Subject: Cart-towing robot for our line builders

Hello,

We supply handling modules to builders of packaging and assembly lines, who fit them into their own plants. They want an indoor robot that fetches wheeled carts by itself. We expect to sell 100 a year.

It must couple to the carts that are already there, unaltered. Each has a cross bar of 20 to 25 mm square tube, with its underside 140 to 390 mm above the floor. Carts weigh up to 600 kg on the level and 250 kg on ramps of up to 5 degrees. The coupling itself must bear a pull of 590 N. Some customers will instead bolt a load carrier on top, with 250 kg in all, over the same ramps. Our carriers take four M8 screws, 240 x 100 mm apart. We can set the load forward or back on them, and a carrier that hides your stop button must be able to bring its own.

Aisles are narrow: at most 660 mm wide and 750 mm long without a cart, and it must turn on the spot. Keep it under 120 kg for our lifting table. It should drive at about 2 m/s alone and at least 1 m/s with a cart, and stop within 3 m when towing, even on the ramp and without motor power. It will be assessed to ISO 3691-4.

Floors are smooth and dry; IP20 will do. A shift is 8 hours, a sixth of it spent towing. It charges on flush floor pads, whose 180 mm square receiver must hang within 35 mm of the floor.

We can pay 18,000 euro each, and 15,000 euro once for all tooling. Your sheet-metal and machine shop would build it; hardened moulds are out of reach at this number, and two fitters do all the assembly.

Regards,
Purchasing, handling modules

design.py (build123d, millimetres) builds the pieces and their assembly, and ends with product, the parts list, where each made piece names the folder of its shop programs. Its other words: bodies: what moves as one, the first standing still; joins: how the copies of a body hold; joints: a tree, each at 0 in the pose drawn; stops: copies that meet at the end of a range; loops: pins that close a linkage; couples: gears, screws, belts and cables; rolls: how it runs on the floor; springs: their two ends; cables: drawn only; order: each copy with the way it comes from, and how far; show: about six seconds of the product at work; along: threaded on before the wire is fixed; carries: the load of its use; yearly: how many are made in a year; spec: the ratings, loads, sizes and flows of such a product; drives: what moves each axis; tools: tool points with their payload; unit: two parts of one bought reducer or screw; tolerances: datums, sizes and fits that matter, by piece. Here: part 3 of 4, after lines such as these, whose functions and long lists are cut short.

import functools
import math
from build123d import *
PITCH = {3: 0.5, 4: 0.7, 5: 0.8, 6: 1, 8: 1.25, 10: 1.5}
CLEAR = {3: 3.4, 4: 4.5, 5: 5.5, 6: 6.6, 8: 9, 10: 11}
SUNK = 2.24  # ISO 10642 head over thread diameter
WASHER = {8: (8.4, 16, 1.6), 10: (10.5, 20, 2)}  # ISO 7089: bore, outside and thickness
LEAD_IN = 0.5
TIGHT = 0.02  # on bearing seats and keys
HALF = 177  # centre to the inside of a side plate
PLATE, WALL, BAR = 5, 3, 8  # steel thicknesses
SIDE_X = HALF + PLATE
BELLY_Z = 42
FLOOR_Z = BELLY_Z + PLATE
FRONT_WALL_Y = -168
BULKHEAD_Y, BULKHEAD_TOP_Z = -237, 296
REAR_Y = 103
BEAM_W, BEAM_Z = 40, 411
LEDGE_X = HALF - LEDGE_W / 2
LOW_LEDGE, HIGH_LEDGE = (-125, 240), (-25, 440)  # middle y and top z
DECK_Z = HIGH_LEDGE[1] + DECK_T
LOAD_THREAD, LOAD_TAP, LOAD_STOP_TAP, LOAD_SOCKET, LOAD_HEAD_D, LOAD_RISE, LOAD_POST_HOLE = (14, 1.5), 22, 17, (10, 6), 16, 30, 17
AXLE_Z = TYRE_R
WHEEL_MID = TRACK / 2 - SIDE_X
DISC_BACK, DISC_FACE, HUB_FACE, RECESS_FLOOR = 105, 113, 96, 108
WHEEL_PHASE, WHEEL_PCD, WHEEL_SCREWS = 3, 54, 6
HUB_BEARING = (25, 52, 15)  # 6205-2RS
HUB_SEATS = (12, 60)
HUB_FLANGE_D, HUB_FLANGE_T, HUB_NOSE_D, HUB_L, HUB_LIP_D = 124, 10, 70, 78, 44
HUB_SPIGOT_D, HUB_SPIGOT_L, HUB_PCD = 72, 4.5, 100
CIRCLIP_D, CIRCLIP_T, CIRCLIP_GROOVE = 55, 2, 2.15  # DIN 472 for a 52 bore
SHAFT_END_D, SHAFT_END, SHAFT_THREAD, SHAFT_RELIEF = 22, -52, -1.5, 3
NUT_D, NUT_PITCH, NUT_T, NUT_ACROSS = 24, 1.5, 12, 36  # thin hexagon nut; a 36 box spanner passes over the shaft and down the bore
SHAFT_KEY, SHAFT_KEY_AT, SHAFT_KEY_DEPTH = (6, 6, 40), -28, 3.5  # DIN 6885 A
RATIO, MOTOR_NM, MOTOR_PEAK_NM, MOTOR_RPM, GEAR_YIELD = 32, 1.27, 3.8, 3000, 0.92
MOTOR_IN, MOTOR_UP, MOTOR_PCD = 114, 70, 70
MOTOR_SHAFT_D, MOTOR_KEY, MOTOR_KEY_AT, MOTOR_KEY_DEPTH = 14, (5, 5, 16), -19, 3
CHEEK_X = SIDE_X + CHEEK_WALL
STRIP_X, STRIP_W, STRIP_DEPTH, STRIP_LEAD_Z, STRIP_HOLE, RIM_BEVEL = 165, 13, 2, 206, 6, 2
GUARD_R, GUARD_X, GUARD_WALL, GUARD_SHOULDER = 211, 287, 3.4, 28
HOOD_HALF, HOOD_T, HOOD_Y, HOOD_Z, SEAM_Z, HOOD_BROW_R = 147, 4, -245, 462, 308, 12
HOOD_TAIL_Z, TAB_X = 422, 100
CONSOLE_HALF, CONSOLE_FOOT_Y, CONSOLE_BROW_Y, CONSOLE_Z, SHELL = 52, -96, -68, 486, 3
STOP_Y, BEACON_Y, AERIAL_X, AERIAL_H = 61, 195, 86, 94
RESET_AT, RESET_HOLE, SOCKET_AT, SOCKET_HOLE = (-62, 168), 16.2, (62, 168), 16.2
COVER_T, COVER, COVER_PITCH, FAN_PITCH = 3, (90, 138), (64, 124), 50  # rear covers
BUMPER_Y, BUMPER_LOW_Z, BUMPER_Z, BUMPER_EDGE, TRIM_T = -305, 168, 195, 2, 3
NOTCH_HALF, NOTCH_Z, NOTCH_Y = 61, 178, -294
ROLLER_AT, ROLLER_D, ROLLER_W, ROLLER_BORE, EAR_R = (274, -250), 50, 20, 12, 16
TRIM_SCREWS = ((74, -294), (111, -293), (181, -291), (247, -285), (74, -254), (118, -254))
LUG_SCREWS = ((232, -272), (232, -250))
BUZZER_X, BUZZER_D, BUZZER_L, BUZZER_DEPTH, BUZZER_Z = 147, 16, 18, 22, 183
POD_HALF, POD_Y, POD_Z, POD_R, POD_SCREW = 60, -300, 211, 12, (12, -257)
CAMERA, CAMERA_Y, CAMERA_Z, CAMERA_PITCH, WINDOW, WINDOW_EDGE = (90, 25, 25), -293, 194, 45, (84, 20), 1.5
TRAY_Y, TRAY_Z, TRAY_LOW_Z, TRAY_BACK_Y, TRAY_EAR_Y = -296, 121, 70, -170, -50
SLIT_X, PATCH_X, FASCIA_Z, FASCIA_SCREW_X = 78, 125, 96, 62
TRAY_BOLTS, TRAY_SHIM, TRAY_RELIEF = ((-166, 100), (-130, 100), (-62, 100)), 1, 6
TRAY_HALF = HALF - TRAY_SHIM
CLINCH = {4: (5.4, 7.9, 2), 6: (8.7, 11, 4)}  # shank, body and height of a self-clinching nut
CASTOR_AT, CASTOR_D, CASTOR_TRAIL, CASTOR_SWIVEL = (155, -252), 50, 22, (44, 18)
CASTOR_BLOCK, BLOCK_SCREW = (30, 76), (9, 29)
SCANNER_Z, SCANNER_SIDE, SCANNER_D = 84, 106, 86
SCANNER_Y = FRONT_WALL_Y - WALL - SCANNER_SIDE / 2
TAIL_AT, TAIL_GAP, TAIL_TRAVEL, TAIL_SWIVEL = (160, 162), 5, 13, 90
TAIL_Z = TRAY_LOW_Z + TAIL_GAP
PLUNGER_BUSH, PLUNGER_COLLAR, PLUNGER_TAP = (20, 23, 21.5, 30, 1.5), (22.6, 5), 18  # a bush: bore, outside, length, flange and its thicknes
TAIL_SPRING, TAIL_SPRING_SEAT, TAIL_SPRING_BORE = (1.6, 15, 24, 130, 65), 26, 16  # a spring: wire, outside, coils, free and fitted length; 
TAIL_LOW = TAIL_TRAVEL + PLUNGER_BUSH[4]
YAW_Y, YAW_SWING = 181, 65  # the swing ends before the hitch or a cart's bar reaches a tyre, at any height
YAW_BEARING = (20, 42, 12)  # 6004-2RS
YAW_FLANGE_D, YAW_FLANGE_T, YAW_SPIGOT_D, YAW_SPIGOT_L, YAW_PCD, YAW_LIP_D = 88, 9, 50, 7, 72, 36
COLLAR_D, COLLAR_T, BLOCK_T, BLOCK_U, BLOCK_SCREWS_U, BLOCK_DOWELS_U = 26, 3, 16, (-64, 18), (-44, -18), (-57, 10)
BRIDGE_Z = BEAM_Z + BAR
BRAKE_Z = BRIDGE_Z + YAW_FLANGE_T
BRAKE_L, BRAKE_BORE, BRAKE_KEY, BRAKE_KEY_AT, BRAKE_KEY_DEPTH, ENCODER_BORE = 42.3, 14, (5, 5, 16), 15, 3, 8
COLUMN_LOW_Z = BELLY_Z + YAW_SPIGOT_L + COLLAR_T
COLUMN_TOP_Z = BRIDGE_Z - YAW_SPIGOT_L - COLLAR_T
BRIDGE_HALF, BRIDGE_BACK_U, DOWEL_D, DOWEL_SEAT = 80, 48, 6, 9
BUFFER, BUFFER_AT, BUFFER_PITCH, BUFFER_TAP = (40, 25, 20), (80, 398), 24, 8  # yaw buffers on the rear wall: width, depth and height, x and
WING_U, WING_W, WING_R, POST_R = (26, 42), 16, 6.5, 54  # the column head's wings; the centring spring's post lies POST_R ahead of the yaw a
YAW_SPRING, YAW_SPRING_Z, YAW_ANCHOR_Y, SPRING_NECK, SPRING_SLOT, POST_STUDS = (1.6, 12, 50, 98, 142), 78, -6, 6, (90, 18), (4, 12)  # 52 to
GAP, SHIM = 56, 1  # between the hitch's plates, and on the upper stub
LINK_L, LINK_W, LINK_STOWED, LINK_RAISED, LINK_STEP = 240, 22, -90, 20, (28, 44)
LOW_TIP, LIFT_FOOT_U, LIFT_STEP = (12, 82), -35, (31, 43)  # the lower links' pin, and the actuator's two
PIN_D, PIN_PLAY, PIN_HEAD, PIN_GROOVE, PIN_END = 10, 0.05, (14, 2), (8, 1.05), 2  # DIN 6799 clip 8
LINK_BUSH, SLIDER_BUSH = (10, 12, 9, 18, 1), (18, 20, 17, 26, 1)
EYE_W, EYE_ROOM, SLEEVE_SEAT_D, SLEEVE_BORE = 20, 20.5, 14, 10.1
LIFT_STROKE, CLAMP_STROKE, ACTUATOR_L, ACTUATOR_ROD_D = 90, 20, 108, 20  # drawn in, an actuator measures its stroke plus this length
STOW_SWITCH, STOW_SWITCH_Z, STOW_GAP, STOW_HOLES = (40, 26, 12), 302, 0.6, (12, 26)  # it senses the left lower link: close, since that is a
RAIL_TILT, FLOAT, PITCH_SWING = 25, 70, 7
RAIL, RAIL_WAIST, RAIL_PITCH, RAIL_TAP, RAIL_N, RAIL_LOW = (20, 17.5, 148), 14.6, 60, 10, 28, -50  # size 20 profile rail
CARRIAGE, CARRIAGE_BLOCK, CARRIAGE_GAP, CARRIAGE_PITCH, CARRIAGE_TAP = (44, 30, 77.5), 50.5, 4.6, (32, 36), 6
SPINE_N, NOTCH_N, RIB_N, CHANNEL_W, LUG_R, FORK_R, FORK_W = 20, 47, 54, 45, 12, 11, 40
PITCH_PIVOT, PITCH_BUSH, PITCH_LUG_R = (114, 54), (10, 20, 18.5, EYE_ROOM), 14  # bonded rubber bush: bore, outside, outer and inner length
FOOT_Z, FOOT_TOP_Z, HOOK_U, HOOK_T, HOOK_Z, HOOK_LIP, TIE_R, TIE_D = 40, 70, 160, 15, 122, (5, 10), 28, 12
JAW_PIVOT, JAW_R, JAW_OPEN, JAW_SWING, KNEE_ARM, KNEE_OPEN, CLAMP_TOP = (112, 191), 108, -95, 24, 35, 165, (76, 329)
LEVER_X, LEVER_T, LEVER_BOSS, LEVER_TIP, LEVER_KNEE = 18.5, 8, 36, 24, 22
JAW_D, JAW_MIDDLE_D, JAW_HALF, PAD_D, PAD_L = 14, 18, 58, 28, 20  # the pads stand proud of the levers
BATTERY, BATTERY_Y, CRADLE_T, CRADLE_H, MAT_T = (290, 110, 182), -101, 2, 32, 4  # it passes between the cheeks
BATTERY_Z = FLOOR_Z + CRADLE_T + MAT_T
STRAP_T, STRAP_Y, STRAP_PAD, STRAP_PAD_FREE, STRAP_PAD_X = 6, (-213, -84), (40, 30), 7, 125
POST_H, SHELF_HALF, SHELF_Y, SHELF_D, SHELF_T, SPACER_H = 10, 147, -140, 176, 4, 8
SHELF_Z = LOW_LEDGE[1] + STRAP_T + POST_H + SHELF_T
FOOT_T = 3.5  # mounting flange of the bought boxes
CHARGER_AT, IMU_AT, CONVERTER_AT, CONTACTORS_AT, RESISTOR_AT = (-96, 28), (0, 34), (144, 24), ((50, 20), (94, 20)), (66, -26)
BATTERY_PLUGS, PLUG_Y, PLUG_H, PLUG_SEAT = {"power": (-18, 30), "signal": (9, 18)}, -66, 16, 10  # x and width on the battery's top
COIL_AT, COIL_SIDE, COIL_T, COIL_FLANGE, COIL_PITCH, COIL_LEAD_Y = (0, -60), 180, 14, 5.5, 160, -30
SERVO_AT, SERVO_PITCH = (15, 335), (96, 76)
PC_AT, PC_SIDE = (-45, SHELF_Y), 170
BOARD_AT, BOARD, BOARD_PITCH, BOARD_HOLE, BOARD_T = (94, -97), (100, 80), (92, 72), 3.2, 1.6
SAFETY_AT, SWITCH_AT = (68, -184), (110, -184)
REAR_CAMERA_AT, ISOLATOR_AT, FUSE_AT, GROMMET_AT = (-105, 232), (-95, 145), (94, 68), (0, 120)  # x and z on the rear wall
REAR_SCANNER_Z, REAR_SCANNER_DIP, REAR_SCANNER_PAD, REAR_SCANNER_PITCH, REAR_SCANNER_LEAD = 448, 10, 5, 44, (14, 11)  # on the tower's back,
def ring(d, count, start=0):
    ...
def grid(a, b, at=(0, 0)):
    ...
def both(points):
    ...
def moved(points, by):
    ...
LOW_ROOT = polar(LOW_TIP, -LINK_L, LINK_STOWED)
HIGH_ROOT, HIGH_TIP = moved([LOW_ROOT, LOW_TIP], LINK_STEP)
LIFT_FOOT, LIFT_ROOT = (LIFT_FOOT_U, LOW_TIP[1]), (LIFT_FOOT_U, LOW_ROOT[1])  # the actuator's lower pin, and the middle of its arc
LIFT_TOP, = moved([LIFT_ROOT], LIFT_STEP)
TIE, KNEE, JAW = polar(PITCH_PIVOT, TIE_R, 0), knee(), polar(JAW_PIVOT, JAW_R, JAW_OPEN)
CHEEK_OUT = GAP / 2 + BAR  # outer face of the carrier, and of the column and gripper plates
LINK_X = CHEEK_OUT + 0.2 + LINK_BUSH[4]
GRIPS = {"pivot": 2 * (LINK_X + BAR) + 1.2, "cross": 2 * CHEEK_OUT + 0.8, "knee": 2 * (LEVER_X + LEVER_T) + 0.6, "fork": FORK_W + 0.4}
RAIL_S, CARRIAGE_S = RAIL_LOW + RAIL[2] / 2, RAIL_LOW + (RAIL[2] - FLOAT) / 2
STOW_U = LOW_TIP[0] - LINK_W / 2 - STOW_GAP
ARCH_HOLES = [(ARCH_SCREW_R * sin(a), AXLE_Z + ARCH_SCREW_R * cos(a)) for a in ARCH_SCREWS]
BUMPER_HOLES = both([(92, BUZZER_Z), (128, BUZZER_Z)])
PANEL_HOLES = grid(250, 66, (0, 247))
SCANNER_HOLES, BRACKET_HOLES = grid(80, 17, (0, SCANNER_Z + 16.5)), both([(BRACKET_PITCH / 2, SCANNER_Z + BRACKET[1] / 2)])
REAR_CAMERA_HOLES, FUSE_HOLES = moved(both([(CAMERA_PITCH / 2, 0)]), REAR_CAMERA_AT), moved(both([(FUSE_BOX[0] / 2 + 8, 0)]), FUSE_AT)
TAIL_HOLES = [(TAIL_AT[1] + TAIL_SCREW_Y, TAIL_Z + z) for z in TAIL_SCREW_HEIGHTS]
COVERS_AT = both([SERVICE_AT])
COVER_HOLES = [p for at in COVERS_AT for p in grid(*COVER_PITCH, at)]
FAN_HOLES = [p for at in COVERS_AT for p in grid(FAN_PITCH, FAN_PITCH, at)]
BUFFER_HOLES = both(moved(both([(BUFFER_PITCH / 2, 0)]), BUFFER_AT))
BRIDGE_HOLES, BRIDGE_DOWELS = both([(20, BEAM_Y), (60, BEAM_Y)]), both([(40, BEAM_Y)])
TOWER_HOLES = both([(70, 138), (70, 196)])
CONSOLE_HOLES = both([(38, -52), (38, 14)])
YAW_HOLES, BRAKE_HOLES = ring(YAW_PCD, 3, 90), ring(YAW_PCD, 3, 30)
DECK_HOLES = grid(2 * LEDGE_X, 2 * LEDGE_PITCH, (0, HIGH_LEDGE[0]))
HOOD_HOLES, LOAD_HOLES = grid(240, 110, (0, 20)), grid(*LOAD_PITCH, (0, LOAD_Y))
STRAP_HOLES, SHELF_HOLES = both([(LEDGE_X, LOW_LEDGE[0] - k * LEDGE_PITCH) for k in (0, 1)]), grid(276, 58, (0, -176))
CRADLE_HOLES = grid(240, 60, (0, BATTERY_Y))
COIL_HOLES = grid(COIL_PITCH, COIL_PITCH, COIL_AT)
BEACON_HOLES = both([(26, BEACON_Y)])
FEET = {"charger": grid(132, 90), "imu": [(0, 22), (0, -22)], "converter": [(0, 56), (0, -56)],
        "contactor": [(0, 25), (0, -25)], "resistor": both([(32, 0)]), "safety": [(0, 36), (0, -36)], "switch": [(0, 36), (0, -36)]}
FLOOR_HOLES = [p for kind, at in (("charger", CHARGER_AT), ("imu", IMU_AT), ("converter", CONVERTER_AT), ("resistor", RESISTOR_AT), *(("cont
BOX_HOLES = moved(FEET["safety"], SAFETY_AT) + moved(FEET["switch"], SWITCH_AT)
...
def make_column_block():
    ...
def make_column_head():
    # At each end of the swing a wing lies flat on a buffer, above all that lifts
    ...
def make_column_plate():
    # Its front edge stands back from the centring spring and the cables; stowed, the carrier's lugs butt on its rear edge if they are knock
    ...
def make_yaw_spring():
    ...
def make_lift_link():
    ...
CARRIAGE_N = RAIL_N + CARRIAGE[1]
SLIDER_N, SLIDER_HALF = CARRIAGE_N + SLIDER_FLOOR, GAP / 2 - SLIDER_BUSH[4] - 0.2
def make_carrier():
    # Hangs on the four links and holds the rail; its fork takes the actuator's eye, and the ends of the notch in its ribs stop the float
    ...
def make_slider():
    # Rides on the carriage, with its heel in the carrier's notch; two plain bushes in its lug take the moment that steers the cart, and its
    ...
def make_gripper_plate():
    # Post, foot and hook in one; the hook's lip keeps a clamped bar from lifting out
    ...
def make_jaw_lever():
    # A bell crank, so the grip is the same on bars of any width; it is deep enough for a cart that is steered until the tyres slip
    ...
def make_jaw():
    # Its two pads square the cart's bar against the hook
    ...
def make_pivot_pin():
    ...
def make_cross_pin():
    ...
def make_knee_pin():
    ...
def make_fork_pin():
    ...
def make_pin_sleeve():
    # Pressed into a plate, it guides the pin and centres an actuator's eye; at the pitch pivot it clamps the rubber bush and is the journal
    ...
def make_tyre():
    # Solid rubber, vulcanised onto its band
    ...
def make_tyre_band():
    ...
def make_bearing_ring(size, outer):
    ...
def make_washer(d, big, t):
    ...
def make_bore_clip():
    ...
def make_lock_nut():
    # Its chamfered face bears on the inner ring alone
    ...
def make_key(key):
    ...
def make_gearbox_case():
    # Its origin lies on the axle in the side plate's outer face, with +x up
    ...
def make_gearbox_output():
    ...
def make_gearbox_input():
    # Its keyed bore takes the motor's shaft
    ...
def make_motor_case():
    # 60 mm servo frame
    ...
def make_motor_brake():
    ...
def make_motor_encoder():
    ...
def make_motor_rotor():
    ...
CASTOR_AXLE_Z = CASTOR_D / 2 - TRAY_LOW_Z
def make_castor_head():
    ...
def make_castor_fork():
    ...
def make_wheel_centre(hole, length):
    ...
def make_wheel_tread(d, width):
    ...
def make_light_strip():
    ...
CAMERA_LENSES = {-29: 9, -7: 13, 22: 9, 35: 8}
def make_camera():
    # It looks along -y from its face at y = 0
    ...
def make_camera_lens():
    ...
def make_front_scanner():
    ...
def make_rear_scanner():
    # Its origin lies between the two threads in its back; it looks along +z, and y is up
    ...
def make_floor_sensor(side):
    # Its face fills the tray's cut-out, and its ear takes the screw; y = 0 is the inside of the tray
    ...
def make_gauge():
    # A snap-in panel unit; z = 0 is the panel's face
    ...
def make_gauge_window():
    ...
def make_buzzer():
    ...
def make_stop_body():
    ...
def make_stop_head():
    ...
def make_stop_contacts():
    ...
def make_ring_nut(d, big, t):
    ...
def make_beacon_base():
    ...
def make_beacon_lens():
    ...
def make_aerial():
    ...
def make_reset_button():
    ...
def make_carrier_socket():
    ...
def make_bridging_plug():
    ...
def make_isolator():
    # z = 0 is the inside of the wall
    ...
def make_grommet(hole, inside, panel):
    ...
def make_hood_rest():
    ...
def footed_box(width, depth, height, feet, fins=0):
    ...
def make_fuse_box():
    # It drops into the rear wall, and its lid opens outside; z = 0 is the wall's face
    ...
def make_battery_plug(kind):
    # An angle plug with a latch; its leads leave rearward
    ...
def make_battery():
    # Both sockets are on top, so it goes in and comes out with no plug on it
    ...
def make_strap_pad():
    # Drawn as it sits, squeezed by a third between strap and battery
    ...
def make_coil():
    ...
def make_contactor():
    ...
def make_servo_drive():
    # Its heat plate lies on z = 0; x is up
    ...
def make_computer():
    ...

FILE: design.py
def make_fan():
    with BuildPart() as fan:
        with BuildSketch():
            RectangleRounded(60, 60, 4)
            Circle(28, mode=CUT)
            Circle(13)
            with PolarLocations(20, 7):
                Rectangle(18, 7, rotation=25)
            holes(grid(FAN_PITCH, FAN_PITCH), 4)
        extrude(amount=25)
        with BuildSketch(Plane.XY.offset(25)):  # finger guard
            RectangleRounded(60, 60, 4)
            with GridLocations(0, 7, 1, 7):
                SlotOverall(50, 5, mode=CUT)
        extrude(amount=1.5)
    return fan.part


# ---------------------------------------------------------------- bought: hitch

def make_yaw_brake():
    with BuildPart() as brake:
        disc(87, 0, BRAKE_L)
        disc(26, 0, BRAKE_L, mode=CUT)
        disc(62, 6, 12, mode=CUT)
        disc(4.3, 0, BRAKE_L, BRAKE_HOLES, CUT)
    return brake.part


def make_yaw_brake_rotor():
    with BuildPart() as rotor:
        disc(60, 6, 12)
        disc(24, 6, 24)
        disc(BRAKE_BORE, 0, 24, mode=CUT)
        block(0, BRAKE_BORE / 2 + 2.3, -BRAKE_KEY[0] / 2, BRAKE_KEY[0] / 2, 0, 24, CUT)
    return rotor.part


def make_yaw_encoder():
    with BuildPart() as encoder:
        disc(38, 0, 11)
        disc(18, 0, 9.8, mode=CUT)
    return encoder.part


def make_yaw_encoder_ring():
    with BuildPart() as magnet:
        disc(16, 2, 9)
        disc(ENCODER_BORE, 2, 9, mode=CUT)
    return magnet.part


def eye(z, width, r):
    bore([seat((0, width / 2, z), (0, 1, 0))], 2 * r, width, Mode.ADD)
    bore([seat((0, width, z), (0, 1, 0))], PIN_D + 0.1, 2 * width)


def make_actuator_housing(stroke):
    # The rear pin is the origin; the rod points to +z, and the motor lies at -x
    with BuildPart() as housing:
        with BuildSketch(Plane.XY.offset(12)):
            with Locations((-19, 0)):
                SlotCenterToCenter(38, 38)
        extrude(amount=30)
        disc(33, 42, ACTUATOR_L + stroke - 22)
        disc(36, 42, 100, [(-38, 0)])
        block(-10, 10, -EYE_W / 2, EYE_W / 2, 0, 12)
        eye(0, EYE_W, 10)
        disc(ACTUATOR_ROD_D + 0.1, 44, ACTUATOR_L + stroke, mode=CUT)
        with BuildSketch(Plane.XY.offset(12)):  # a hex key winds it back without power
            with Locations((-38, 0)):
                RegularPolygon(3, 6, major_radius=False)
        extrude(amount=8, mode=CUT)
    return housing.part


def make_actuator_rod(stroke):
    # The front pin is the origin
    with BuildPart() as rod:
        disc(ACTUATOR_ROD_D, 46 - ACTUATOR_L - stroke, -12)
        block(-7, 7, -7, 7, -12, 0)
        eye(0, EYE_W, 10)
    return rod.part


def make_flanged_bush(size):
    # z = 0 is under the flange
    d, outer, length, flange, t = size
    with BuildPart() as bush:
        disc(flange, 0, t)
        disc(outer, t - length, 0)
        disc(d + TIGHT, t - length, t, mode=CUT)
    return bush.part


def rail_section(play=0):
    half, waist, top = RAIL[0] / 2 + play, RAIL_WAIST / 2 + play, RAIL_N + RAIL[1]
    return symmetric((half, RAIL_N), (half, top - 9.5), (waist, top - 7.5), (waist, top - 5.5), (half, top - 3.5), (half, top + play))


def make_rail():
    with BuildPart() as rail:
        extrude(Plane.XY.offset(RAIL_S) * rail_section(), RAIL[2] / 2, both=True)
        bore([seat((x, RAIL_N, s), (0, -1, 0)) for x, s in RAIL_HOLES], 6, RAIL_TAP)
    return rail.part


def make_carriage():
    half, length = CARRIAGE[0] / 2, CARRIAGE[2]
    with BuildPart() as carriage:
        block(-half, half, RAIL_N + CARRIAGE_GAP, CARRIAGE_N, CARRIAGE_S - CARRIAGE_BLOCK / 2, CARRIAGE_S + CARRIAGE_BLOCK / 2)
        block(0.5 - half, half - 0.5, RAIL_N + CARRIAGE_GAP, CARRIAGE_N - 1, CARRIAGE_S - length / 2, CARRIAGE_S + length / 2)  # end caps
        extrude(Plane.XY.offset(CARRIAGE_S) * rail_section(0.1), length, both=True, mode=CUT)
        bore([seat((x, CARRIAGE_N, s), (0, 1, 0)) for x, s in CARRIAGE_HOLES], 5, CARRIAGE_TAP)
    return carriage.part


def make_yaw_buffer():
    # y = 0 is its steel back
    width, depth, height = BUFFER
    with BuildPart() as buffer:
        block(-width / 2, width / 2, 0, depth, -height / 2, height / 2)
        fillet(buffer.faces().sort_by(Axis.Y)[-1].edges(), 1.5)
        bore([seat((x, 0, z), (0, -1, 0)) for x, z in both([(BUFFER_PITCH / 2, 0)])], 4, BUFFER_TAP)
    return buffer.part


def make_stow_switch():
    # It senses toward +y from its face at y = 0
    length, height, t = STOW_SWITCH
    with BuildPart() as switch:
        with BuildSketch(Plane.YZ):
            window(-length, 0, -height / 2, height / 2, 2, Mode.ADD)
            holes([(-back, 0) for back in STOW_HOLES], CLEAR[4])
        extrude(amount=t)
    return switch.part


def make_pitch_bush(outer):
    d, big, outer_l, inner_l = PITCH_BUSH
    with BuildPart() as bush:
        half = (outer_l if outer else inner_l) / 2
        disc(big + STUB_PRESS if outer else d + 4, -half, half)
        disc(d + 4 if outer else SLEEVE_BORE, -half, half, mode=CUT)
    return bush.part


def make_spring_post(height, stud):
    # The spring's hook lies in its neck, at height
    with BuildPart() as post:
        with BuildSketch():
            RegularPolygon(5, 6, major_radius=False)
        extrude(amount=height - 7)
        disc(SPRING_NECK, 0, height + 7)
        disc(8, height + 7, height + 9)
        disc(8, -stud, 0)
    return post.part


def make_foot_tie():
    with BuildPart() as tie:
        disc(TIE_D, 0, GAP)
        disc(6, 0, 14, mode=CUT)
        disc(6, GAP - 14, GAP, mode=CUT)
    return tie.part


def make_round(d, length):
    with BuildPart() as part:
        disc(d, 0, length)
        chamfer(part.edges().filter_by(GeomType.CIRCLE), LEAD_IN)
    return part.part


def make_e_clip():
    with BuildPart() as clip:
        disc(16, 0, 1)
        disc(PIN_GROOVE[0], 0, 1, mode=CUT)
        block(0, 8, -3.3, 3.3, 0, 1, CUT)
    return clip.part


# ---------------------------------------------------------------- bought: fasteners

SOCKET = {3: 2.5, 4: 3, 5: 4, 6: 5, 8: 6, 10: 8}


def hex_socket(across, z, depth):
    with BuildSketch(mode=Mode.PRIVATE) as socket:
        RegularPolygon(across / 2, 6, major_radius=False)
    extrude(Plane.XY.offset(z) * socket.sketch, -depth, mode=CUT)


@functools.cache
def make_screw(standard, d, length):
    with BuildPart() as screw:
        if standard == "ISO4762":
            r = {3: 5.5, 4: 7, 5: 8.5, 6: 10, 8: 13, 10: 16}[d] / 2
            head, top = [(d / 2, 0), (r, 0), (r, 0.9 * d), (r - 0.1 * d, d)], d
        elif standard == "ISO7380":
            r, top = {3: 5.7, 4: 7.6, 5: 9.5, 6: 10.5, 8: 14}[d] / 2, 0.55 * d
            head = [(d / 2, 0), (r, 0), (r, 0.15 * top), (0.72 * r, 0.8 * top, d / 2), (0.45 * r, top)]
        else:
            head, top = [(d / 2, (1 - SUNK) * d / 2), (SUNK * d / 2, 0)], 0
        turned([(0, -length), (d / 2 - 0.5, -length), (d / 2, 0.5 - length), *head, (0, top)])
        hex_socket(SOCKET[d] * (1 if standard == "ISO4762" else 0.75), top, 0.4 * d)
    return screw.part


def make_shoulder_screw(d, length, thread, thread_l):
    # The origin is the shoulder's end, which bears on the work
    with BuildPart() as screw:
        disc(d - 0.03, 0, length)
        disc(d + 6, length, length + thread - 1)
        disc(thread, -thread_l, 0)
        hex_socket(SOCKET[thread] * 0.8, length + thread - 1, 4)
    return screw.part


def make_post(d, across, length, stud):
    with BuildPart() as post:
        with BuildSketch():
            RegularPolygon(across / 2, 6, major_radius=False)
        extrude(amount=length)
        disc(d, -stud, 0)
        disc(d, 2, length, mode=CUT)
    return post.part


def make_nylon_nut():
    with BuildPart() as nut:
        add(make_ring_nut(10, 16, 8.4))
        turned([(5, 8.4), (7.5, 8.4), (6.4, 11.4), (5, 11.4)])
    return nut.part


def make_insert():
    with BuildPart() as insert:
        disc(INSERT_D, -INSERT_L, 0)
        disc(4, -INSERT_L, 0, mode=CUT)
    return insert.part


def make_clinch_nut(d):
    shank, body, height = CLINCH[d]
    with BuildPart() as nut:
        disc(body, 0, height)
        disc(shank, -0.9, 0)
        disc(d, -0.9, height, mode=CUT)
    return nut.part


# ---------------------------------------------------------------- where things go

SIDES = (1, -1)
X, Y, Z = (1, 0, 0), (0, 1, 0), (0, 0, 1)
FORE, BELOW = (0, -1, 0), (0, 0, -1)
CARRIER = Pos(0, YAW_Y + LOW_TIP[0], LOW_TIP[1]) * Rot(RAIL_TILT, 0, 0)
HUBS = [Plane((s * SIDE_X, 0, AXLE_Z), Z, (s, 0, 0)).location for s in SIDES]
WHEELS = [hub * Rot(0, 0, -s * WHEEL_PHASE) for hub, s in zip(HUBS, SIDES)]
MOTORS = [Pos(s * (SIDE_X - MOTOR_IN), 0, AXLE_Z + MOTOR_UP) for s in SIDES]
TAILS = [Pos(x, y, TAIL_Z) for x, y in both([TAIL_AT])]
CASTOR_ANGLES = (*CASTOR_SWIVEL, TAIL_SWIVEL, TAIL_SWIVEL)
CASTORS = [at * Rot(0, 0, a) for at, a in zip([Pos(x, y, TRAY_LOW_Z) for x, y in both([CASTOR_AT])] + TAILS, CASTOR_ANGLES)]
CASTOR_WHEELS = [c * Pos(CASTOR_TRAIL, 0, CASTOR_AXLE_Z) * Rot(90, 0, 0) for c in CASTORS]
ROLLER_HUB = ROLLER_AXLE_L - 0.6
ROLLERS = [Pos(x, y, (BUMPER_Z + BUMPER_LOW_Z) / 2) for x, y in both([ROLLER_AT])]
CAMERAS = [Pos(0, CAMERA_Y, CAMERA_Z), Pos(REAR_CAMERA_AT[0], REAR_Y + CAMERA[1], REAR_CAMERA_AT[1]) * Rot(0, 0, 180)]
GAUGE_AT = Plane((0, TRAY_Y, FASCIA_Z), X, FORE).location
STOP_AT, BRAKE_AT = Pos(0, STOP_Y, CONSOLE_Z), Pos(0, YAW_Y, BRAKE_Z)
YAW_SEATS = [Pos(0, YAW_Y, BELLY_Z) * Rot(180, 0, 0), Pos(0, YAW_Y, BRIDGE_Z)]
FLIP = Rot(0, 180, 0)
POST_Y = YAW_Y - POST_R
YAW_SPRING_Y = (YAW_ANCHOR_Y + POST_Y - YAW_SPRING[4]) / 2
LOAD_POSTS = [Pos(x, y, HIGH_LEDGE[1] - LOAD_RISE) for x, y in LOAD_HOLES]


def pivot(point, x=0):
    """A hitch point (u, z) in the robot's frame."""
    return x, YAW_Y + point[0], point[1]


def lever(start, end, x):
    """Along start to end, with z toward the robot's middle."""
    return Plane(pivot(start, x), (0, end[0] - start[0], end[1] - start[1]), (-x, 0, 0)).location


def ram(at, start, end):
    u, z = end[0] - start[0], end[1] - start[1]
    return Plane(pivot(at), (0, -z, u), (0, u, z)).location


def across(point, x, way=1):
    return Plane(pivot(point, x), Y, (way, 0, 0)).location


def upright(points, z, way=1):
    return [seat((x, y, z), (0, 0, way)) for x, y in points]


def lengthwise(points, y, way):
    return [seat((x, y, z), (0, way, 0)) for x, z in points]


def sideways(points, x, way=1):
    return [seat((s * x, y, z), (s * way, 0, 0)) for s in SIDES for y, z in points]


LINKS = [(root, tip, s * (LINK_X + BAR)) for root, tip in ((LOW_ROOT, LOW_TIP), (HIGH_ROOT, HIGH_TIP)) for s in SIDES]
PINS = [(LOW_TIP, "pivot"), (LIFT_TOP, "cross"), (JAW_PIVOT, "cross"), (CLAMP_TOP, "cross"), (KNEE, "knee"), (LIFT_FOOT, "fork")]
CAP, BUTTON, FLAT = "ISO4762", "ISO7380", "ISO10642"
# Screws into metal, castor stems, shoulder screws, standoffs and the hubs' nuts are set with medium threadlocker
SCREWS = {  # name: standard, thread, length, places
    "Floor screw": (CAP, 4, 8, upright(FLOOR_HOLES, FLOOR_Z + FOOT_T)),
    "Coil screw": (CAP, 5, 10, upright(COIL_HOLES, BELLY_Z - COIL_FLANGE, -1)),
    "Cradle screw": (BUTTON, 5, 8, upright(CRADLE_HOLES, FLOOR_Z + CRADLE_T)),
    "Scanner screw": (BUTTON, 5, 10, lengthwise(SCANNER_HOLES, FRONT_WALL_Y, 1)),
    "Bracket screw": (CAP, 6, 12, lengthwise(BRACKET_HOLES, FRONT_WALL_Y - WALL, -1)),
    "Fuse screw": (BUTTON, 4, 10, lengthwise(FUSE_HOLES, REAR_Y + FOOT_T, 1)),
    "Rear scanner screw": (CAP, 4, 16, [p * seat((0, 0, -REAR_SCANNER_GRIP), BELOW) for p in REAR_SCANNER_HOLES]),
    "Buffer screw": (CAP, 4, 10, lengthwise(BUFFER_HOLES, REAR_Y - WALL, -1)),
    "Panel screw": (BUTTON, 4, 10, lengthwise(PANEL_HOLES, BULKHEAD_Y + PLATE, 1)),
    "Bumper screw": (CAP, 6, 16, lengthwise(BUMPER_HOLES, BULKHEAD_Y + PLATE, 1)),
    "Trim screw": (BUTTON, 5, 10, upright(both(TRIM_SCREWS), BUMPER_Z + TRIM_T)),
    "Lug screw": (BUTTON, 5, 10, upright(both(LUG_SCREWS), BUMPER_LOW_Z - TRIM_T, -1)),
    "Roller top screw": (CAP, 6, 12, upright(both([ROLLER_AT]), BUMPER_Z + TRIM_T)),
    "Roller bottom screw": (BUTTON, 6, 12, upright(both([ROLLER_AT]), BUMPER_LOW_Z - TRIM_T, -1)),
    "Pod screw": (CAP, 3, 25, upright(both([POD_SCREW]), NOTCH_Z + 18)),
    "Camera screw": (CAP, 3, 8, lengthwise(both([(CAMERA_PITCH / 2, CAMERA_Z)]), CAMERA_Y + CAMERA[1] + 4, 1) + lengthwise(REAR_CAMERA_HOLES, REAR_Y - WALL, -1)),
    "Tray screw": (CAP, 6, 16, sideways(TRAY_BOLTS, SIDE_X)),
    "Block screw": (BUTTON, 5, 10, upright(both(moved([(BLOCK_SCREW[0], s * BLOCK_SCREW[1]) for s in SIDES], CASTOR_AT)), TRAY_Z)),
    "Block centre screw": (BUTTON, 8, 16, upright(both([CASTOR_AT]), TRAY_Z + WASHER[8][2])),
    "Fascia screw": (FLAT, 4, 12, lengthwise(both([(FASCIA_SCREW_X, FASCIA_Z)]), TRAY_Y, -1)),
    "Hub screw": (CAP, 6, 16, [h * p for h in HUBS for p in upright(ring(HUB_PCD, 4), HUB_FLANGE_T)]),
    "Gearbox screw": (CAP, 8, 25, [h * p for h in HUBS for p in upright(ring(HUB_PCD, 4, 45), HUB_FLANGE_T)]),
    "Motor screw": (CAP, 5, 16, [m * p for m in MOTORS for p in upright(ring(MOTOR_PCD, 4, 45), 7)]),
    "Wheel screw": (FLAT, 8, 25, [w * p for w in WHEELS for p in upright(ring(WHEEL_PCD, WHEEL_SCREWS), RECESS_FLOOR)]),
    "Wheel centre screw": (FLAT, 8, 20, [w * Pos(0, 0, RECESS_FLOOR) for w in WHEELS]),
    "Tail screw": (CAP, 8, 25, sideways(TAIL_HOLES, SIDE_X)),
    "Servo screw": (CAP, 4, 10, sideways(grid(*SERVO_PITCH, SERVO_AT), HALF - 5, -1)),
    "Strap screw": (CAP, 6, 16, upright(STRAP_HOLES, LOW_LEDGE[1] + STRAP_T)),
    "Shelf screw": (CAP, 5, 10, upright(SHELF_HOLES, SHELF_Z)),
    "Box screw": (CAP, 4, 8, upright(BOX_HOLES, SHELF_Z + FOOT_T)),
    "Board screw": (CAP, 3, 6, upright(BOARD_HOLES, SHELF_Z + SPACER_H + BOARD_T)),
    "Cover screw": (BUTTON, 4, 8, lengthwise(COVER_HOLES, REAR_Y + COVER_T, 1)),
    "Fan screw": (BUTTON, 4, 12, lengthwise(FAN_HOLES, REAR_Y + COVER_T, 1)),
    "Deck screw": (BUTTON, 6, 16, upright(DECK_HOLES, DECK_Z)),
    "Load post screw": (CAP, 8, 16, [p * seat((0, 0, -WASHER[8][2]), BELOW) for p in LOAD_POSTS]),
    "Hood screw": (BUTTON, 5, 10, upright(HOOD_HOLES, HOOD_Z)),
    "Console screw": (BUTTON, 4, 8, upright(CONSOLE_HOLES, HOOD_Z - HOOD_T, -1)),
    "Tower screw": (FLAT, 4, 12, upright(TOWER_HOLES, BEAM_Z, -1)),
    "Beacon screw": (BUTTON, 4, 16, upright(BEACON_HOLES, CONSOLE_Z - SHELL, -1)),
    "Arch screw": (BUTTON, 5, 12, sideways(ARCH_HOLES, CHEEK_X + GUARD_WALL)),
    "Bridge screw": (CAP, 8, 16, upright(BRIDGE_HOLES, BRIDGE_Z)),
    "Yaw screw": (FLAT, 5, 16, [s * p for s in YAW_SEATS for p in upright(YAW_HOLES, YAW_FLANGE_T)]),
    "Brake screw": (CAP, 4, 50, [BRAKE_AT * p for p in upright(BRAKE_HOLES, BRAKE_L)]),
    "Column screw": (CAP, 6, 20, sideways(moved(COLUMN_SCREWS, (YAW_Y, 0)), CHEEK_OUT)),
    "Switch screw": (BUTTON, 4, 20, [across(p, CHEEK_OUT + STOW_SWITCH[2]) for p in SWITCH_HOLES]),
    "Rail screw": (FLAT, 6, 16, [CARRIER * p for p in lengthwise(RAIL_HOLES, SPINE_N, -1)]),
    "Carriage screw": (FLAT, 5, 12, [CARRIER * p for p in lengthwise(CARRIAGE_HOLES, SLIDER_N, 1)]),
    "Pitch screw": (CAP, 10, 90, [across(PITCH_PIVOT, -CHEEK_OUT - WASHER[10][2], -1)]),
    "Tie screw": (BUTTON, 6, 20, sideways(moved([TIE], (YAW_Y, 0)), CHEEK_OUT)),
}


def placed(places, piece):
    return [place * piece for place in places]


def screws(name):
    return placed(SCREWS[name][3], make_screw(*SCREWS[name][:3]))


if __name__ == "__main__":
    assembly = Compound(children=[
        Location() * make_floor_plate(),  # Floor plate-1
        *placed([Pos(HALF, 0, 0), Pos(-SIDE_X, 0, 0)], make_side_plate()),  # Side plate
        Location() * make_front_wall(),  # Front wall-1
        Location() * make_bulkhead(),  # Bulkhead-1
        Location() * make_rear_wall(),  # Rear wall-1
        *placed(lengthwise(COVER_HOLES + FUSE_HOLES, REAR_Y - WALL, -1), make_clinch_nut(4)),  # Cover nut
        Location() * make_rear_beam(),  # Rear beam-1
        *placed([Pos(s * LEDGE_X, *at) for at in (LOW_LEDGE, HIGH_LEDGE) for s in SIDES], make_ledge()),  # Ledge
        Location() * make_deck(),  # Deck-1
        Location() * make_tray(),  # Tray-1
        *placed(sideways(TRAY_BOLTS, TRAY_HALF - WALL, -1), make_clinch_nut(6)),  # Tray nut
        *placed([Pos(TRAY_HALF, 0, 0), Pos(-HALF, 0, 0)], make_tray_shim()),  # Tray shim
        *placed([Pos(s * CASTOR_AT[0], CASTOR_AT[1], TRAY_Z - WALL) * Rot(0, 0, 90 - 90 * s) for s in SIDES], make_castor_block()),  # Castor block
        *placed(upright(both([CASTOR_AT]), TRAY_Z), make_washer(*WASHER[8])),  # Block washer
        *placed(CASTORS, make_castor_head()),  # Castor head
        *placed(CASTORS, make_castor_fork()),  # Castor fork
        *placed(CASTOR_WHEELS, make_wheel_centre(6.2, 21.6)),  # Castor wheel
        *placed(CASTOR_WHEELS, make_wheel_tread(CASTOR_D, 18)),  # Castor tread
        Pos(0, TRAY_Y + WALL, 0) * make_floor_sensor(1),  # Left floor sensor-1
        Pos(0, TRAY_Y + WALL, 0) * make_floor_sensor(-1),  # Right floor sensor-1
        GAUGE_AT * make_gauge(),  # Charge gauge-1
        GAUGE_AT * make_gauge_window(),  # Gauge window-1
        Pos(0, SCANNER_Y, SCANNER_Z) * make_front_scanner(),  # Front scanner-1
        Location() * make_scanner_bracket(),  # Scanner bracket-1
        *placed(lengthwise(BRACKET_HOLES, FRONT_WALL_Y + WALL, 1), make_clinch_nut(6)),  # Bracket nut
        Location() * make_bumper_bar(),  # Bumper bar-1
        *placed([Pos(0, 0, BUMPER_Z + TRIM_T / 2) * turn for turn in (Location(), FLIP)], make_bumper_plate()),  # Bumper plate
        *placed([Pos(0, 0, BUMPER_LOW_Z - TRIM_T / 2) * turn for turn in (Location(), FLIP)], make_roller_lug()),  # Roller lug
        *placed(upright(both([ROLLER_AT]), BUMPER_LOW_Z), make_roller_axle()),  # Roller axle
        *placed(ROLLERS, make_wheel_centre(ROLLER_BORE + 0.15, ROLLER_HUB)),  # Roller
        *placed(ROLLERS, make_wheel_tread(ROLLER_D, ROLLER_W)),  # Roller tread
        *placed(TAILS, make_tail_housing()),  # Tail housing
        *placed(TAILS, make_tail_plunger()),  # Tail plunger
        *placed([t * seat((0, 0, TAIL_LOW), BELOW) for t in TAILS], make_flanged_bush(PLUNGER_BUSH)),  # Plunger bush
        *placed([t * Pos(0, 0, TAIL_SPRING_SEAT) for t in TAILS], make_tail_spring()),  # Tail spring
        seat((BUZZER_X, BUMPER_Y + BUZZER_DEPTH - BUZZER_L, BUZZER_Z), FORE) * make_buzzer(),  # Buzzer-1
        Location() * make_camera_housing(),  # Camera housing-1
        *placed(CAMERAS, make_camera()),  # Depth camera
        *placed([c * seat((x, 0, 0), FORE) for c in CAMERAS for x in CAMERA_LENSES], make_camera_lens()),  # Camera lens
        *placed(HUBS, make_hub_housing()),  # Hub housing
        *placed(WHEELS, make_hub_shaft()),  # Hub shaft
        *placed([h * Pos(0, 0, z) for h in HUBS for z in HUB_SEATS], make_bearing_ring(HUB_BEARING, True)),  # Hub bearing outer
        *placed([h * Pos(0, 0, z) for h in HUBS for z in HUB_SEATS], make_bearing_ring(HUB_BEARING, False)),  # Hub bearing inner
        *placed([h * Pos(0, 0, HUB_SEATS[0] + HUB_BEARING[2]) for h in HUBS], make_hub_spacer()),  # Hub spacer
        *placed([h * Pos(0, 0, HUB_SEATS[0] - CIRCLIP_T) for h in HUBS], make_bore_clip()),  # Hub circlip
        *placed([h * Pos(0, 0, HUB_SEATS[0] - NUT_T) for h in HUBS], make_lock_nut()),  # Lock nut
        *placed([w * Pos(SHAFT_END_D / 2 - SHAFT_KEY_DEPTH, 0, SHAFT_KEY_AT) for w in WHEELS], make_key(SHAFT_KEY)),  # Shaft key
        *placed(WHEELS, make_wheel()),  # Wheel
        *placed([w * Pos(0, 0, WHEEL_MID) for w in WHEELS], make_tyre()),  # Tyre
        *placed([w * Pos(0, 0, WHEEL_MID) for w in WHEELS], make_tyre_band()),  # Tyre band
        *placed(HUBS, make_gearbox_case()),  # Gearbox case
        *placed(WHEELS, make_gearbox_output()),  # Gearbox output
        *placed(MOTORS, make_gearbox_input()),  # Gearbox input
        *placed(MOTORS, make_motor_case()),  # Motor stator
        *placed(MOTORS, make_motor_rotor()),  # Motor rotor
        *placed([m * Pos(MOTOR_SHAFT_D / 2 - MOTOR_KEY_DEPTH, 0, MOTOR_KEY_AT) for m in MOTORS], make_key(MOTOR_KEY)),  # Motor key
        *placed(MOTORS, make_motor_brake()),  # Motor brake
        *placed(MOTORS, make_motor_encoder()),  # Motor encoder

        *placed([Plane((s * HALF, *SERVO_AT), Z, (-s, 0, 0)).location for s in SIDES], make_servo_drive()),  # Servo drive
        Location() * make_left_cheek(),  # Left cheek-1
        Location() * make_right_cheek(),  # Right cheek-1
        *placed([Pos(s * STRIP_X, 0, 0) for s in SIDES], make_light_strip()),  # Light strip
        Pos(0, 0, AXLE_Z) * make_left_mudguard(),  # Left mudguard-1
        Pos(0, 0, AXLE_Z) * make_right_mudguard(),  # Right mudguard-1
        Location() * make_hood(),  # Hood-1
        *placed([Pos(s * TAB_X, 0, 0) for s in SIDES], make_hood_tab()),  # Hood tab
        *placed(upright(HOOD_HOLES, DECK_Z), make_post(5, 8, POST_H, 6)),  # Hood post
        *placed(LOAD_POSTS, make_load_post()),  # Load post
        *placed([p * seat((0, 0, 0), BELOW) for p in LOAD_POSTS], make_washer(*WASHER[8])),  # Load post washer
        *placed(upright(both([(CONSOLE_HALF + 10, STOP_Y)]), HOOD_Z - HOOD_T), make_hood_rest()),  # Hood rest
        Location() * make_front_panel(),  # Front panel-1
        Location() * make_console(),  # Console-1
        Location() * make_tower(),  # Tower-1
        *placed(lengthwise(PANEL_HOLES, BULKHEAD_Y, 1) + upright(CONSOLE_HOLES, HOOD_Z, -1) + upright(TOWER_HOLES, BRIDGE_Z, -1), make_insert()),  # Insert
        STOP_AT * make_stop_body(),  # Stop button body-1
        STOP_AT * make_stop_head(),  # Stop button head-1
        STOP_AT * make_stop_contacts(),  # Stop button contacts-1
        STOP_AT * Pos(0, 0, -SHELL - 6) * make_ring_nut(22, 27, 6),  # Stop button nut-1
        Pos(0, BEACON_Y, CONSOLE_Z) * make_beacon_base(),  # Beacon base-1
        Pos(0, BEACON_Y, CONSOLE_Z) * make_beacon_lens(),  # Beacon lens-1
        *placed(upright(both([(AERIAL_X, BEACON_Y)]), CONSOLE_Z), make_aerial()),  # Aerial
        *placed(upright(both([(AERIAL_X, BEACON_Y)]), CONSOLE_Z - SHELL, -1), make_ring_nut(6, 8, 2.5)),  # Aerial nut
        Pos(*RESET_AT, CONSOLE_Z) * make_reset_button(),  # Reset button-1
        Pos(*RESET_AT, CONSOLE_Z - SHELL - 3) * make_ring_nut(16, 19, 3),  # Reset nut-1
        Pos(*SOCKET_AT, CONSOLE_Z) * make_carrier_socket(),  # Carrier socket-1
        Pos(*SOCKET_AT, CONSOLE_Z - SHELL - 3) * make_ring_nut(16, 19, 3),  # Socket nut-1
        Pos(*SOCKET_AT, CONSOLE_Z) * make_bridging_plug(),  # Bridging plug-1
        *placed([Pos(x, REAR_Y, z) for x, z in COVERS_AT], make_rear_cover()),  # Rear cover
        *placed([Plane((x, REAR_Y, z), X, FORE).location for x, z in COVERS_AT], make_fan()),  # Fan
        REAR_SCANNER_SEAT.location * make_rear_scanner(),  # Rear scanner-1
        Plane((ISOLATOR_AT[0], REAR_Y - WALL, ISOLATOR_AT[1]), X, Y).location * make_isolator(),  # Isolator-1
        seat((ISOLATOR_AT[0], REAR_Y, ISOLATOR_AT[1]), Y) * make_ring_nut(22, 27, 6),  # Isolator nut-1
        seat((GROMMET_AT[0], REAR_Y, GROMMET_AT[1]), Y) * make_grommet(20, 15, WALL),  # Grommet-1
        *placed(lengthwise(LEAD_HOLES, BULKHEAD_Y + PLATE, 1), make_grommet(LEAD_HOLE, 9, PLATE)),  # Lead grommet
        Pos(0, BATTERY_Y, FLOOR_Z) * make_battery_cradle(),  # Battery cradle-1
        Pos(0, BATTERY_Y, FLOOR_Z + CRADLE_T) * make_battery_mat(),  # Battery mat-1
        Pos(0, BATTERY_Y, BATTERY_Z) * make_battery(),  # Battery-1
        Pos(BATTERY_PLUGS["power"][0], PLUG_Y, BATTERY_Z + BATTERY[2]) * make_battery_plug("power"),  # Power plug-1
        Pos(BATTERY_PLUGS["signal"][0], PLUG_Y, BATTERY_Z + BATTERY[2]) * make_battery_plug("signal"),  # Signal plug-1
        Pos(0, 0, LOW_LEDGE[1]) * make_battery_strap(),  # Battery strap-1
        *placed([Pos(s * STRAP_PAD_X, BATTERY_Y, LOW_LEDGE[1]) for s in SIDES], make_strap_pad()),  # Strap pad
        Pos(*COIL_AT, BELLY_Z) * make_coil(),  # Charging coil-1
        Pos(*CHARGER_AT, FLOOR_Z) * footed_box(116, 110, 70, FEET["charger"], 9),  # Charger-1
        Pos(*IMU_AT, FLOOR_Z) * footed_box(32, 32, 14, FEET["imu"]),  # Inertial unit-1
        Plane((FUSE_AT[0], REAR_Y, FUSE_AT[1]), X, Y).location * make_fuse_box(),  # Fuse box-1
        Pos(*CONVERTER_AT, FLOOR_Z) * footed_box(52, 100, 36, FEET["converter"], 4),  # Converter-1
        *placed([Pos(*at, FLOOR_Z) for at in CONTACTORS_AT], make_contactor()),  # Contactor
        Pos(*RESISTOR_AT, FLOOR_Z) * footed_box(50, 20, 16, FEET["resistor"], 3),  # Precharge resistor-1
        *placed(upright(SHELF_HOLES, LOW_LEDGE[1] + STRAP_T), make_post(5, 8, POST_H, 6)),  # Shelf post
        Pos(0, 0, SHELF_Z) * make_electronics_plate(),  # Electronics plate-1
        *placed(upright(BOARD_HOLES, SHELF_Z), make_post(3, 5.5, SPACER_H, 5)),  # Board post
        Pos(*PC_AT, SHELF_Z + SPACER_H) * make_computer(),  # Computer-1
        Pos(*BOARD_AT, SHELF_Z + SPACER_H) * make_io_board(),  # IO board-1
        Pos(*SAFETY_AT, SHELF_Z) * footed_box(45, 60, 62, FEET["safety"]),  # Safety controller-1
        Pos(*SWITCH_AT, SHELF_Z) * footed_box(30, 60, 56, FEET["switch"]),  # Ethernet switch-1
        Location() * make_bridge(),  # Bridge-1
        *placed(upright(BRIDGE_DOWELS, BEAM_Z - BAR), make_round(DOWEL_D, 2 * BAR)),  # Bridge dowel
        *placed([Pos(x, REAR_Y, z) for x, z in both([BUFFER_AT])], make_yaw_buffer()),  # Yaw buffer
        Pos(0, YAW_ANCHOR_Y, FLOOR_Z) * make_spring_post(YAW_SPRING_Z - FLOOR_Z, POST_STUDS[0]),  # Floor post-1
        Pos(0, POST_Y, COLUMN_LOW_Z + BLOCK_T) * make_spring_post(YAW_SPRING_Z - COLUMN_LOW_Z - BLOCK_T, POST_STUDS[1]),  # Column post-1
        seat((0, YAW_SPRING_Y, YAW_SPRING_Z), Y) * make_yaw_spring(),  # Yaw spring-1
        *placed(YAW_SEATS, make_yaw_housing()),  # Yaw housing
        *placed([s * Pos(0, 0, -YAW_SPIGOT_L) for s in YAW_SEATS], make_bearing_ring(YAW_BEARING, True)),  # Yaw bearing outer
        *placed([s * Pos(0, 0, -YAW_SPIGOT_L) for s in YAW_SEATS], make_bearing_ring(YAW_BEARING, False)),  # Yaw bearing inner
        BRAKE_AT * make_yaw_brake(),  # Yaw brake-1
        BRAKE_AT * make_yaw_brake_rotor(),  # Yaw brake rotor-1
        BRAKE_AT * Pos(0, 0, BRAKE_L) * make_yaw_encoder(),  # Yaw encoder-1
        BRAKE_AT * Pos(0, 0, BRAKE_L) * make_yaw_encoder_ring(),  # Yaw encoder ring-1
        BRAKE_AT * Pos(BRAKE_BORE / 2 - BRAKE_KEY_DEPTH, 0, BRAKE_KEY_AT) * make_key(BRAKE_KEY),  # Brake key-1
        Pos(0, YAW_Y, COLUMN_LOW_Z) * FLIP * make_lower_stub(),  # Lower stub-1
        Pos(0, YAW_Y, COLUMN_TOP_Z) * make_upper_stub(),  # Upper stub-1
        Pos(0, YAW_Y, COLUMN_TOP_Z + COLLAR_T - SHIM) * make_washer(YAW_BEARING[0] + 0.1, COLLAR_D, SHIM),  # Yaw shim-1
        Pos(0, YAW_Y, COLUMN_BLOCKS_Z[0]) * make_column_block(),  # Column block-1
        Pos(0, YAW_Y, COLUMN_BLOCKS_Z[1]) * make_column_head(),  # Column head-1
        *placed(sideways(moved(COLUMN_DOWELS, (YAW_Y, 0)), GAP / 2 - BAR), make_round(DOWEL_D, 2 * BAR)),  # Column dowel
        *placed([Pos(x, YAW_Y, 0) for x in (GAP / 2, -CHEEK_OUT)], make_column_plate()),  # Column plate
        Pos(*pivot((STOW_U, STOW_SWITCH_Z), CHEEK_OUT)) * make_stow_switch(),  # Stow switch-1
        *placed([lever(*link) for link in LINKS], make_lift_link()),  # Lift link
        *placed([lever(*link) * Pos(x, 0, BAR) for link in LINKS for x in (0, LINK_L)], make_flanged_bush(LINK_BUSH)),  # Link bush
        *placed(sideways(moved([LOW_ROOT, HIGH_ROOT, HIGH_TIP], (YAW_Y, 0)), CHEEK_OUT), make_shoulder_screw(PIN_D, 10, 8, 13)),  # Link screw
        across(LOW_TIP, -GRIPS["pivot"] / 2) * make_pivot_pin(),  # Pivot pin-1
        *placed([across(p, -GRIPS[kind] / 2) for p, kind in PINS if kind == "cross"], make_cross_pin()),  # Cross pin
        across(KNEE, -GRIPS["knee"] / 2) * make_knee_pin(),  # Knee pin-1
        across(LIFT_FOOT, -GRIPS["fork"] / 2) * make_fork_pin(),  # Fork pin-1
        *placed([across(p, GRIPS[kind] / 2 + 0.02) * Rot(0, 0, 180) for p, kind in PINS], make_e_clip()),  # Pin clip
        *placed([across(p, s * GAP / 2, -s) for p in (LIFT_TOP, PITCH_PIVOT, CLAMP_TOP) for s in SIDES], make_pin_sleeve()),  # Pin sleeve
        ram(LIFT_TOP, LIFT_TOP, LIFT_FOOT) * make_actuator_housing(LIFT_STROKE),  # Lift actuator-1
        ram(LIFT_FOOT, LIFT_TOP, LIFT_FOOT) * make_actuator_rod(LIFT_STROKE),  # Lift rod-1
        *placed([Pos(x, YAW_Y, 0) for x in (GAP / 2, -CHEEK_OUT)], make_gripper_plate()),  # Gripper plate
        across(TIE, -GAP / 2) * make_foot_tie(),  # Foot tie-1
        CARRIER * make_carrier(),  # Carrier-1
        CARRIER * make_rail(),  # Rail-1
        CARRIER * make_carriage(),  # Carriage-1
        CARRIER * make_slider(),  # Slider-1
        *placed([across(PITCH_PIVOT, s * SLIDER_HALF, s) for s in SIDES], make_flanged_bush(SLIDER_BUSH)),  # Slider bush
        across(PITCH_PIVOT, 0) * make_pitch_bush(True),  # Pitch bush outer-1
        across(PITCH_PIVOT, 0) * make_pitch_bush(False),  # Pitch bush inner-1
        *placed([across(PITCH_PIVOT, s * CHEEK_OUT, s) for s in SIDES], make_washer(*WASHER[10])),  # Pitch washer
        across(PITCH_PIVOT, CHEEK_OUT + WASHER[10][2]) * make_nylon_nut(),  # Pitch nut-1
        *placed([Pos(*pivot(JAW_PIVOT, x)) for x in (LEVER_X, -LEVER_X - LEVER_T)], make_jaw_lever()),  # Jaw lever
        *placed([across(JAW_PIVOT, s * (LEVER_X + LEVER_T), s) for s in SIDES], make_flanged_bush(LINK_BUSH)),  # Lever bush
        across(JAW, 0) * make_jaw(),  # Jaw-1
        *placed([across(JAW, s * JAW_HALF, -s) for s in SIDES], make_washer(JAW_D, PAD_D, PAD_L)),  # Jaw pad
        ram(CLAMP_TOP, CLAMP_TOP, KNEE) * Rot(0, 0, 180) * make_actuator_housing(CLAMP_STROKE),  # Clamp actuator-1
        ram(KNEE, CLAMP_TOP, KNEE) * make_actuator_rod(CLAMP_STROKE),  # Clamp rod-1
        *screws("Floor screw"),  # Floor screw
        *screws("Coil screw"),  # Coil screw
        *screws("Cradle screw"),  # Cradle screw
        *screws("Scanner screw"),  # Scanner screw
        *screws("Bracket screw"),  # Bracket screw
        *screws("Fuse screw"),  # Fuse screw
        *screws("Rear scanner screw"),  # Rear scanner screw
        *screws("Buffer screw"),  # Buffer screw
        *screws("Panel screw"),  # Panel screw
        *screws("Bumper screw"),  # Bumper screw
        *screws("Trim screw"),  # Trim screw
        *screws("Lug screw"),  # Lug screw
        *screws("Roller top screw"),  # Roller top screw
        *screws("Roller bottom screw"),  # Roller bottom screw
        *screws("Pod screw"),  # Pod screw
        *screws("Camera screw"),  # Camera screw
        *screws("Tray screw"),  # Tray screw
        *screws("Block screw"),  # Block screw
        *screws("Block centre screw"),  # Block centre screw
        *screws("Fascia screw"),  # Fascia screw
        *screws("Hub screw"),  # Hub screw
        *screws("Gearbox screw"),  # Gearbox screw
        *screws("Motor screw"),  # Motor screw
        *screws("Wheel screw"),  # Wheel screw
        *screws("Wheel centre screw"),  # Wheel centre screw
        *screws("Tail screw"),  # Tail screw
        *screws("Servo screw"),  # Servo screw
        *screws("Strap screw"),  # Strap screw
        *screws("Shelf screw"),  # Shelf screw
        *screws("Box screw"),  # Box screw
        *screws("Board screw"),  # Board screw
        *screws("Cover screw"),  # Cover screw
        *screws("Fan screw"),  # Fan screw
        *screws("Deck screw"),  # Deck screw
        *screws("Load post screw"),  # Load post screw
        *screws("Hood screw"),  # Hood screw
        *screws("Console screw"),  # Console screw
        *screws("Tower screw"),  # Tower screw
        *screws("Beacon screw"),  # Beacon screw
        *screws("Arch screw"),  # Arch screw
        *screws("Bridge screw"),  # Bridge screw
        *screws("Yaw screw"),  # Yaw screw
        *screws("Brake screw"),  # Brake screw
        *screws("Column screw"),  # Column screw
        *screws("Switch screw"),  # Switch screw
        *screws("Rail screw"),  # Rail screw
        *screws("Carriage screw"),  # Carriage screw
        *screws("Pitch screw"),  # Pitch screw
        *screws("Tie screw"),  # Tie screw
    ])


# ---------------------------------------------------------------- the product

BLACK, WHITE, STEEL, ALU = "black paint", "#f4efee plastic", "mild steel S235", "aluminium 6061-T6"
MADE = {
    (STEEL, BLACK): ["Floor plate", "Side plate", "Front wall", "Bulkhead", "Rear wall", "Rear beam", "Ledge", "Tray", "Bumper bar"],
    (STEEL, "zinc steel"): ["Battery cradle", "Scanner bracket", "Hub spacer"],
    ("structural steel S355", "zinc steel"): ["Column plate", "Gripper plate", "Jaw lever"],
    (ALU, "aluminium"): ["Castor block", "Tail housing", "Hub housing", "Yaw housing", "Column block", "Column head", "Carrier", "Deck", "Battery strap", "Lift link"],
    ("aluminium 7075-T6", "aluminium"): ["Slider"],
    (ALU, BLACK): ["Bridge"],
    ("aluminium 5052-H32", "aluminium"): ["Bumper plate", "Roller lug", "Electronics plate"],
    ("aluminium A356", "aluminium"): ["Wheel"],
    ("alloy steel 42CrMo4", "steel"): ["Hub shaft"],
    ("steel C45", "blackened steel"): ["Lower stub", "Upper stub", "Pin sleeve", "Jaw"],
    ("alloy steel 42CrMo4", "blackened steel"): ["Pivot pin", "Cross pin", "Knee pin", "Fork pin"],
    ("stainless steel 304", "stainless steel"): ["Tray shim"],
    ("stainless steel 303", "stainless steel"): ["Roller axle", "Tail plunger", "Load post"],
    ("spring steel", "steel"): ["Tail spring", "Yaw spring"],
    ("ABS", WHITE): ["Left cheek", "Right cheek", "Left mudguard", "Right mudguard", "Hood", "Hood tab", "Front panel", "Rear cover"],
    ("PA12", "#222224 plastic"): ["Camera housing", "Console", "Tower"],
    ("rubber", "black rubber"): ["Battery mat"],
    ("FR4", "green"): ["IO board"],
}


def unit(name, material, finish, grams, *threads):
    return {"bought": name, "material": material, "finish": finish, "grams": grams, **({"threads": list(threads)} if threads else {})}


def thread(d, start, end, male=False, pitch=None):
    return {"male": male, "d": d, "pitch": pitch or PITCH[d], "from": list(start), "to": list(end)}


def post(d, length, stud, grams):
    return unit(f"hexagon standoff M{d} x {length}, male and female", "steel", "zinc steel", grams, thread(d, (0, 0, length), (0, 0, 2)), thread(d, (0, 0, 0), (0, 0, -stud), True))


TYRE = "solid rubber press-on tyre 406 x 84 on a 305 steel band, 600 kg"
GEARBOX = f"right-angle planetary gearbox 90 mm, {RATIO}:1, keyed bores 14 and 22, 110 N m, lip seal"
MOTOR = "brushless servo motor 48 V 400 W, 1.27 N m, 3000 rpm, 11 A, with 24 V brake 1.5 N m, latching hand release and safety encoder"
CASTOR = "swivel castor 50 x 18, polyurethane tread, stem M10 x 15, side brake, 70 kg rolling, 140 kg static"
ROLLER = "roller 50 x 20, polyurethane on nylon, bore 12"
STOP = "emergency stop switch 22 mm with fluted metal collar, 40 mm mushroom, two break contacts"
DEPTH_CAMERA = "colour and depth camera 90 x 25 x 25, USB 5 V 3.5 W"
BEACON, GAUGE_UNIT = "signal beacon 68 mm with amber LEDs, 24 V 3 W", "snap-in battery gauge with power button 24 V 0.5 W"
BRAKE, ENCODER = "spring-applied brake 4 N m, 24 V 20 W, bore 14, with encoder seat", "absolute magnetic encoder kit 38 mm, bore 8, 5 V, adhesive base"
LIFT, CLAMP = (f"electric linear actuator 24 V 2.8 A, 4500 N push, 2500 N pull, 2.5 mm/s, stroke {stroke}, pin holes 10, self-locking, end switches, Hall sensor, hand crank socket"
               for stroke in (LIFT_STROKE, CLAMP_STROKE))
GUIDE = f"profile rail and carriage 20, standard, {RAIL[2]} long, tapped from below, 17.8 kN"
RUBBER_BUSH = "bonded rubber torsion bush 10 x 20 x 18.5 / 20.5, 0.3 N m a degree"
ISOLATOR, RESET, AERIAL = "battery isolator key switch 48 V 100 A, M22", "push button 16 mm, 1 NO, 24 V", "rod aerial 2.4 and 5 GHz, bulkhead stud"
BOUGHT = {
    "Tray nut": {"bought": "CLINCH M6"}, "Bracket nut": {"bought": "CLINCH M6"}, "Block washer": {"bought": "ISO7089 M8"}, "Pitch nut": {"bought": "ISO7040 M10"},
    "Load post washer": {"bought": "ISO7089 M8"}, "Pitch washer": {"bought": "ISO7089 M10"},
    "Insert": {"bought": "INSERT M4x5"}, "Cover nut": {"bought": "CLINCH M4"}, "Hood rest": {"bought": "FOOT 20x10"},
    "Bridge dowel": {"bought": "ISO2338 6x16"}, "Column dowel": {"bought": "ISO2338 6x16"}, "Pin clip": {"bought": "DIN6799 8"},
    "Hub bearing outer": {"bought": "BEARING 6205"}, "Hub bearing inner": {"bought": "BEARING 6205"},
    "Yaw bearing outer": {"bought": "BEARING 6004"}, "Yaw bearing inner": {"bought": "BEARING 6004"},
    "Hub circlip": {**unit("internal circlip DIN 472 52 x 2", "spring steel", "blackened steel", 8), "flexible": True},
    "Lock nut": {"bought": f"ISO4035 M{NUT_D}x{NUT_PITCH}"},
    "Shaft key": unit("parallel key DIN 6885 A 6 x 6 x 40", "steel C45", "steel", 11),
    **{name: unit("parallel key DIN 6885 A 5 x 5 x 16", "steel C45", "steel", 3) for name in ("Brake key", "Motor key")},
    "Tyre": unit(TYRE, "rubber NR", "#191717 rubber", 4600), "Tyre band": unit(TYRE, "steel", "black paint", 1320),
    "Gearbox case": unit(GEARBOX, "steel and aluminium", "dark grey paint", 3400, *[thread(8, (x, y, -PLATE), (x, y, -PLATE - 12)) for x, y in ring(HUB_PCD, 4, 45)],
                         *[thread(5, (MOTOR_UP, y, z - MOTOR_IN), (MOTOR_UP - 13, y, z - MOTOR_IN)) for y, z in ring(MOTOR_PCD, 4, 45)]),
    "Gearbox output": unit(GEARBOX, "steel", "steel", 800), "Gearbox input": unit(GEARBOX, "steel", "steel", 220),
    "Motor stator": unit(MOTOR, "aluminium and copper", "black paint", 950), "Motor rotor": unit(MOTOR, "steel and magnets", "steel", 380),
    "Motor brake": unit(MOTOR, "steel", "aluminium", 420), "Motor encoder": unit(MOTOR, "PBT", "red plastic", 70),
    "Servo drive": unit("servo drive 48 V, 15 A, 35 A peak, CAN, safe torque off, brake output", "aluminium", "dark blue paint", 380),
    "Castor head": unit(CASTOR, "zinc steel", "zinc steel", 38, thread(10, (0, 0, 0), (0, 0, 15), True)), "Castor fork": unit(CASTOR, "zinc steel", "zinc steel", 80),
    "Castor wheel": unit(CASTOR, "PA6", "light grey plastic", 14), "Castor tread": unit(CASTOR, "polyurethane", "black rubber", 18),
    "Roller": unit(ROLLER, "PA6", "light grey plastic", 16), "Roller tread": unit(ROLLER, "polyurethane", "black plastic", 20),
    "Link screw": unit("shoulder screw ISO 7379 10 x 10, M8", "steel", "blackened steel", 21, thread(8, (0, 0, 0), (0, 0, -13), True)),
    **{f"{name} floor sensor": unit(f"optical floor sensor 24 V 0.5 W, {name.lower()} hand", "PC", "#2e2832 plastic", 35, thread(4, (s * FASCIA_SCREW_X, 0, FASCIA_Z), (s * FASCIA_SCREW_X, 10, FASCIA_Z)))
       for name, s in (("Left", 1), ("Right", -1))},
    "Charge gauge": unit(GAUGE_UNIT, "ABS", "black plastic", 30), "Gauge window": unit(GAUGE_UNIT, "glass", "grey", 1),
    "Front scanner": unit("safety laser scanner 275 deg, 3 m field, Ethernet, 24 V 4 W", "aluminium and PC", "black plastic", 670,
                          *[thread(5, (x, SCANNER_SIDE / 2, z - SCANNER_Z), (x, SCANNER_SIDE / 2 - 10, z - SCANNER_Z)) for x, z in SCANNER_HOLES]),
    "Rear scanner": unit("laser scanner 270 deg, 10 m, with two field outputs, 24 V 4 W", "aluminium and PC", "black plastic", 250,
                         *[thread(4, (s * REAR_SCANNER_PITCH / 2, 0, 0), (s * REAR_SCANNER_PITCH / 2, 0, 10)) for s in SIDES]),
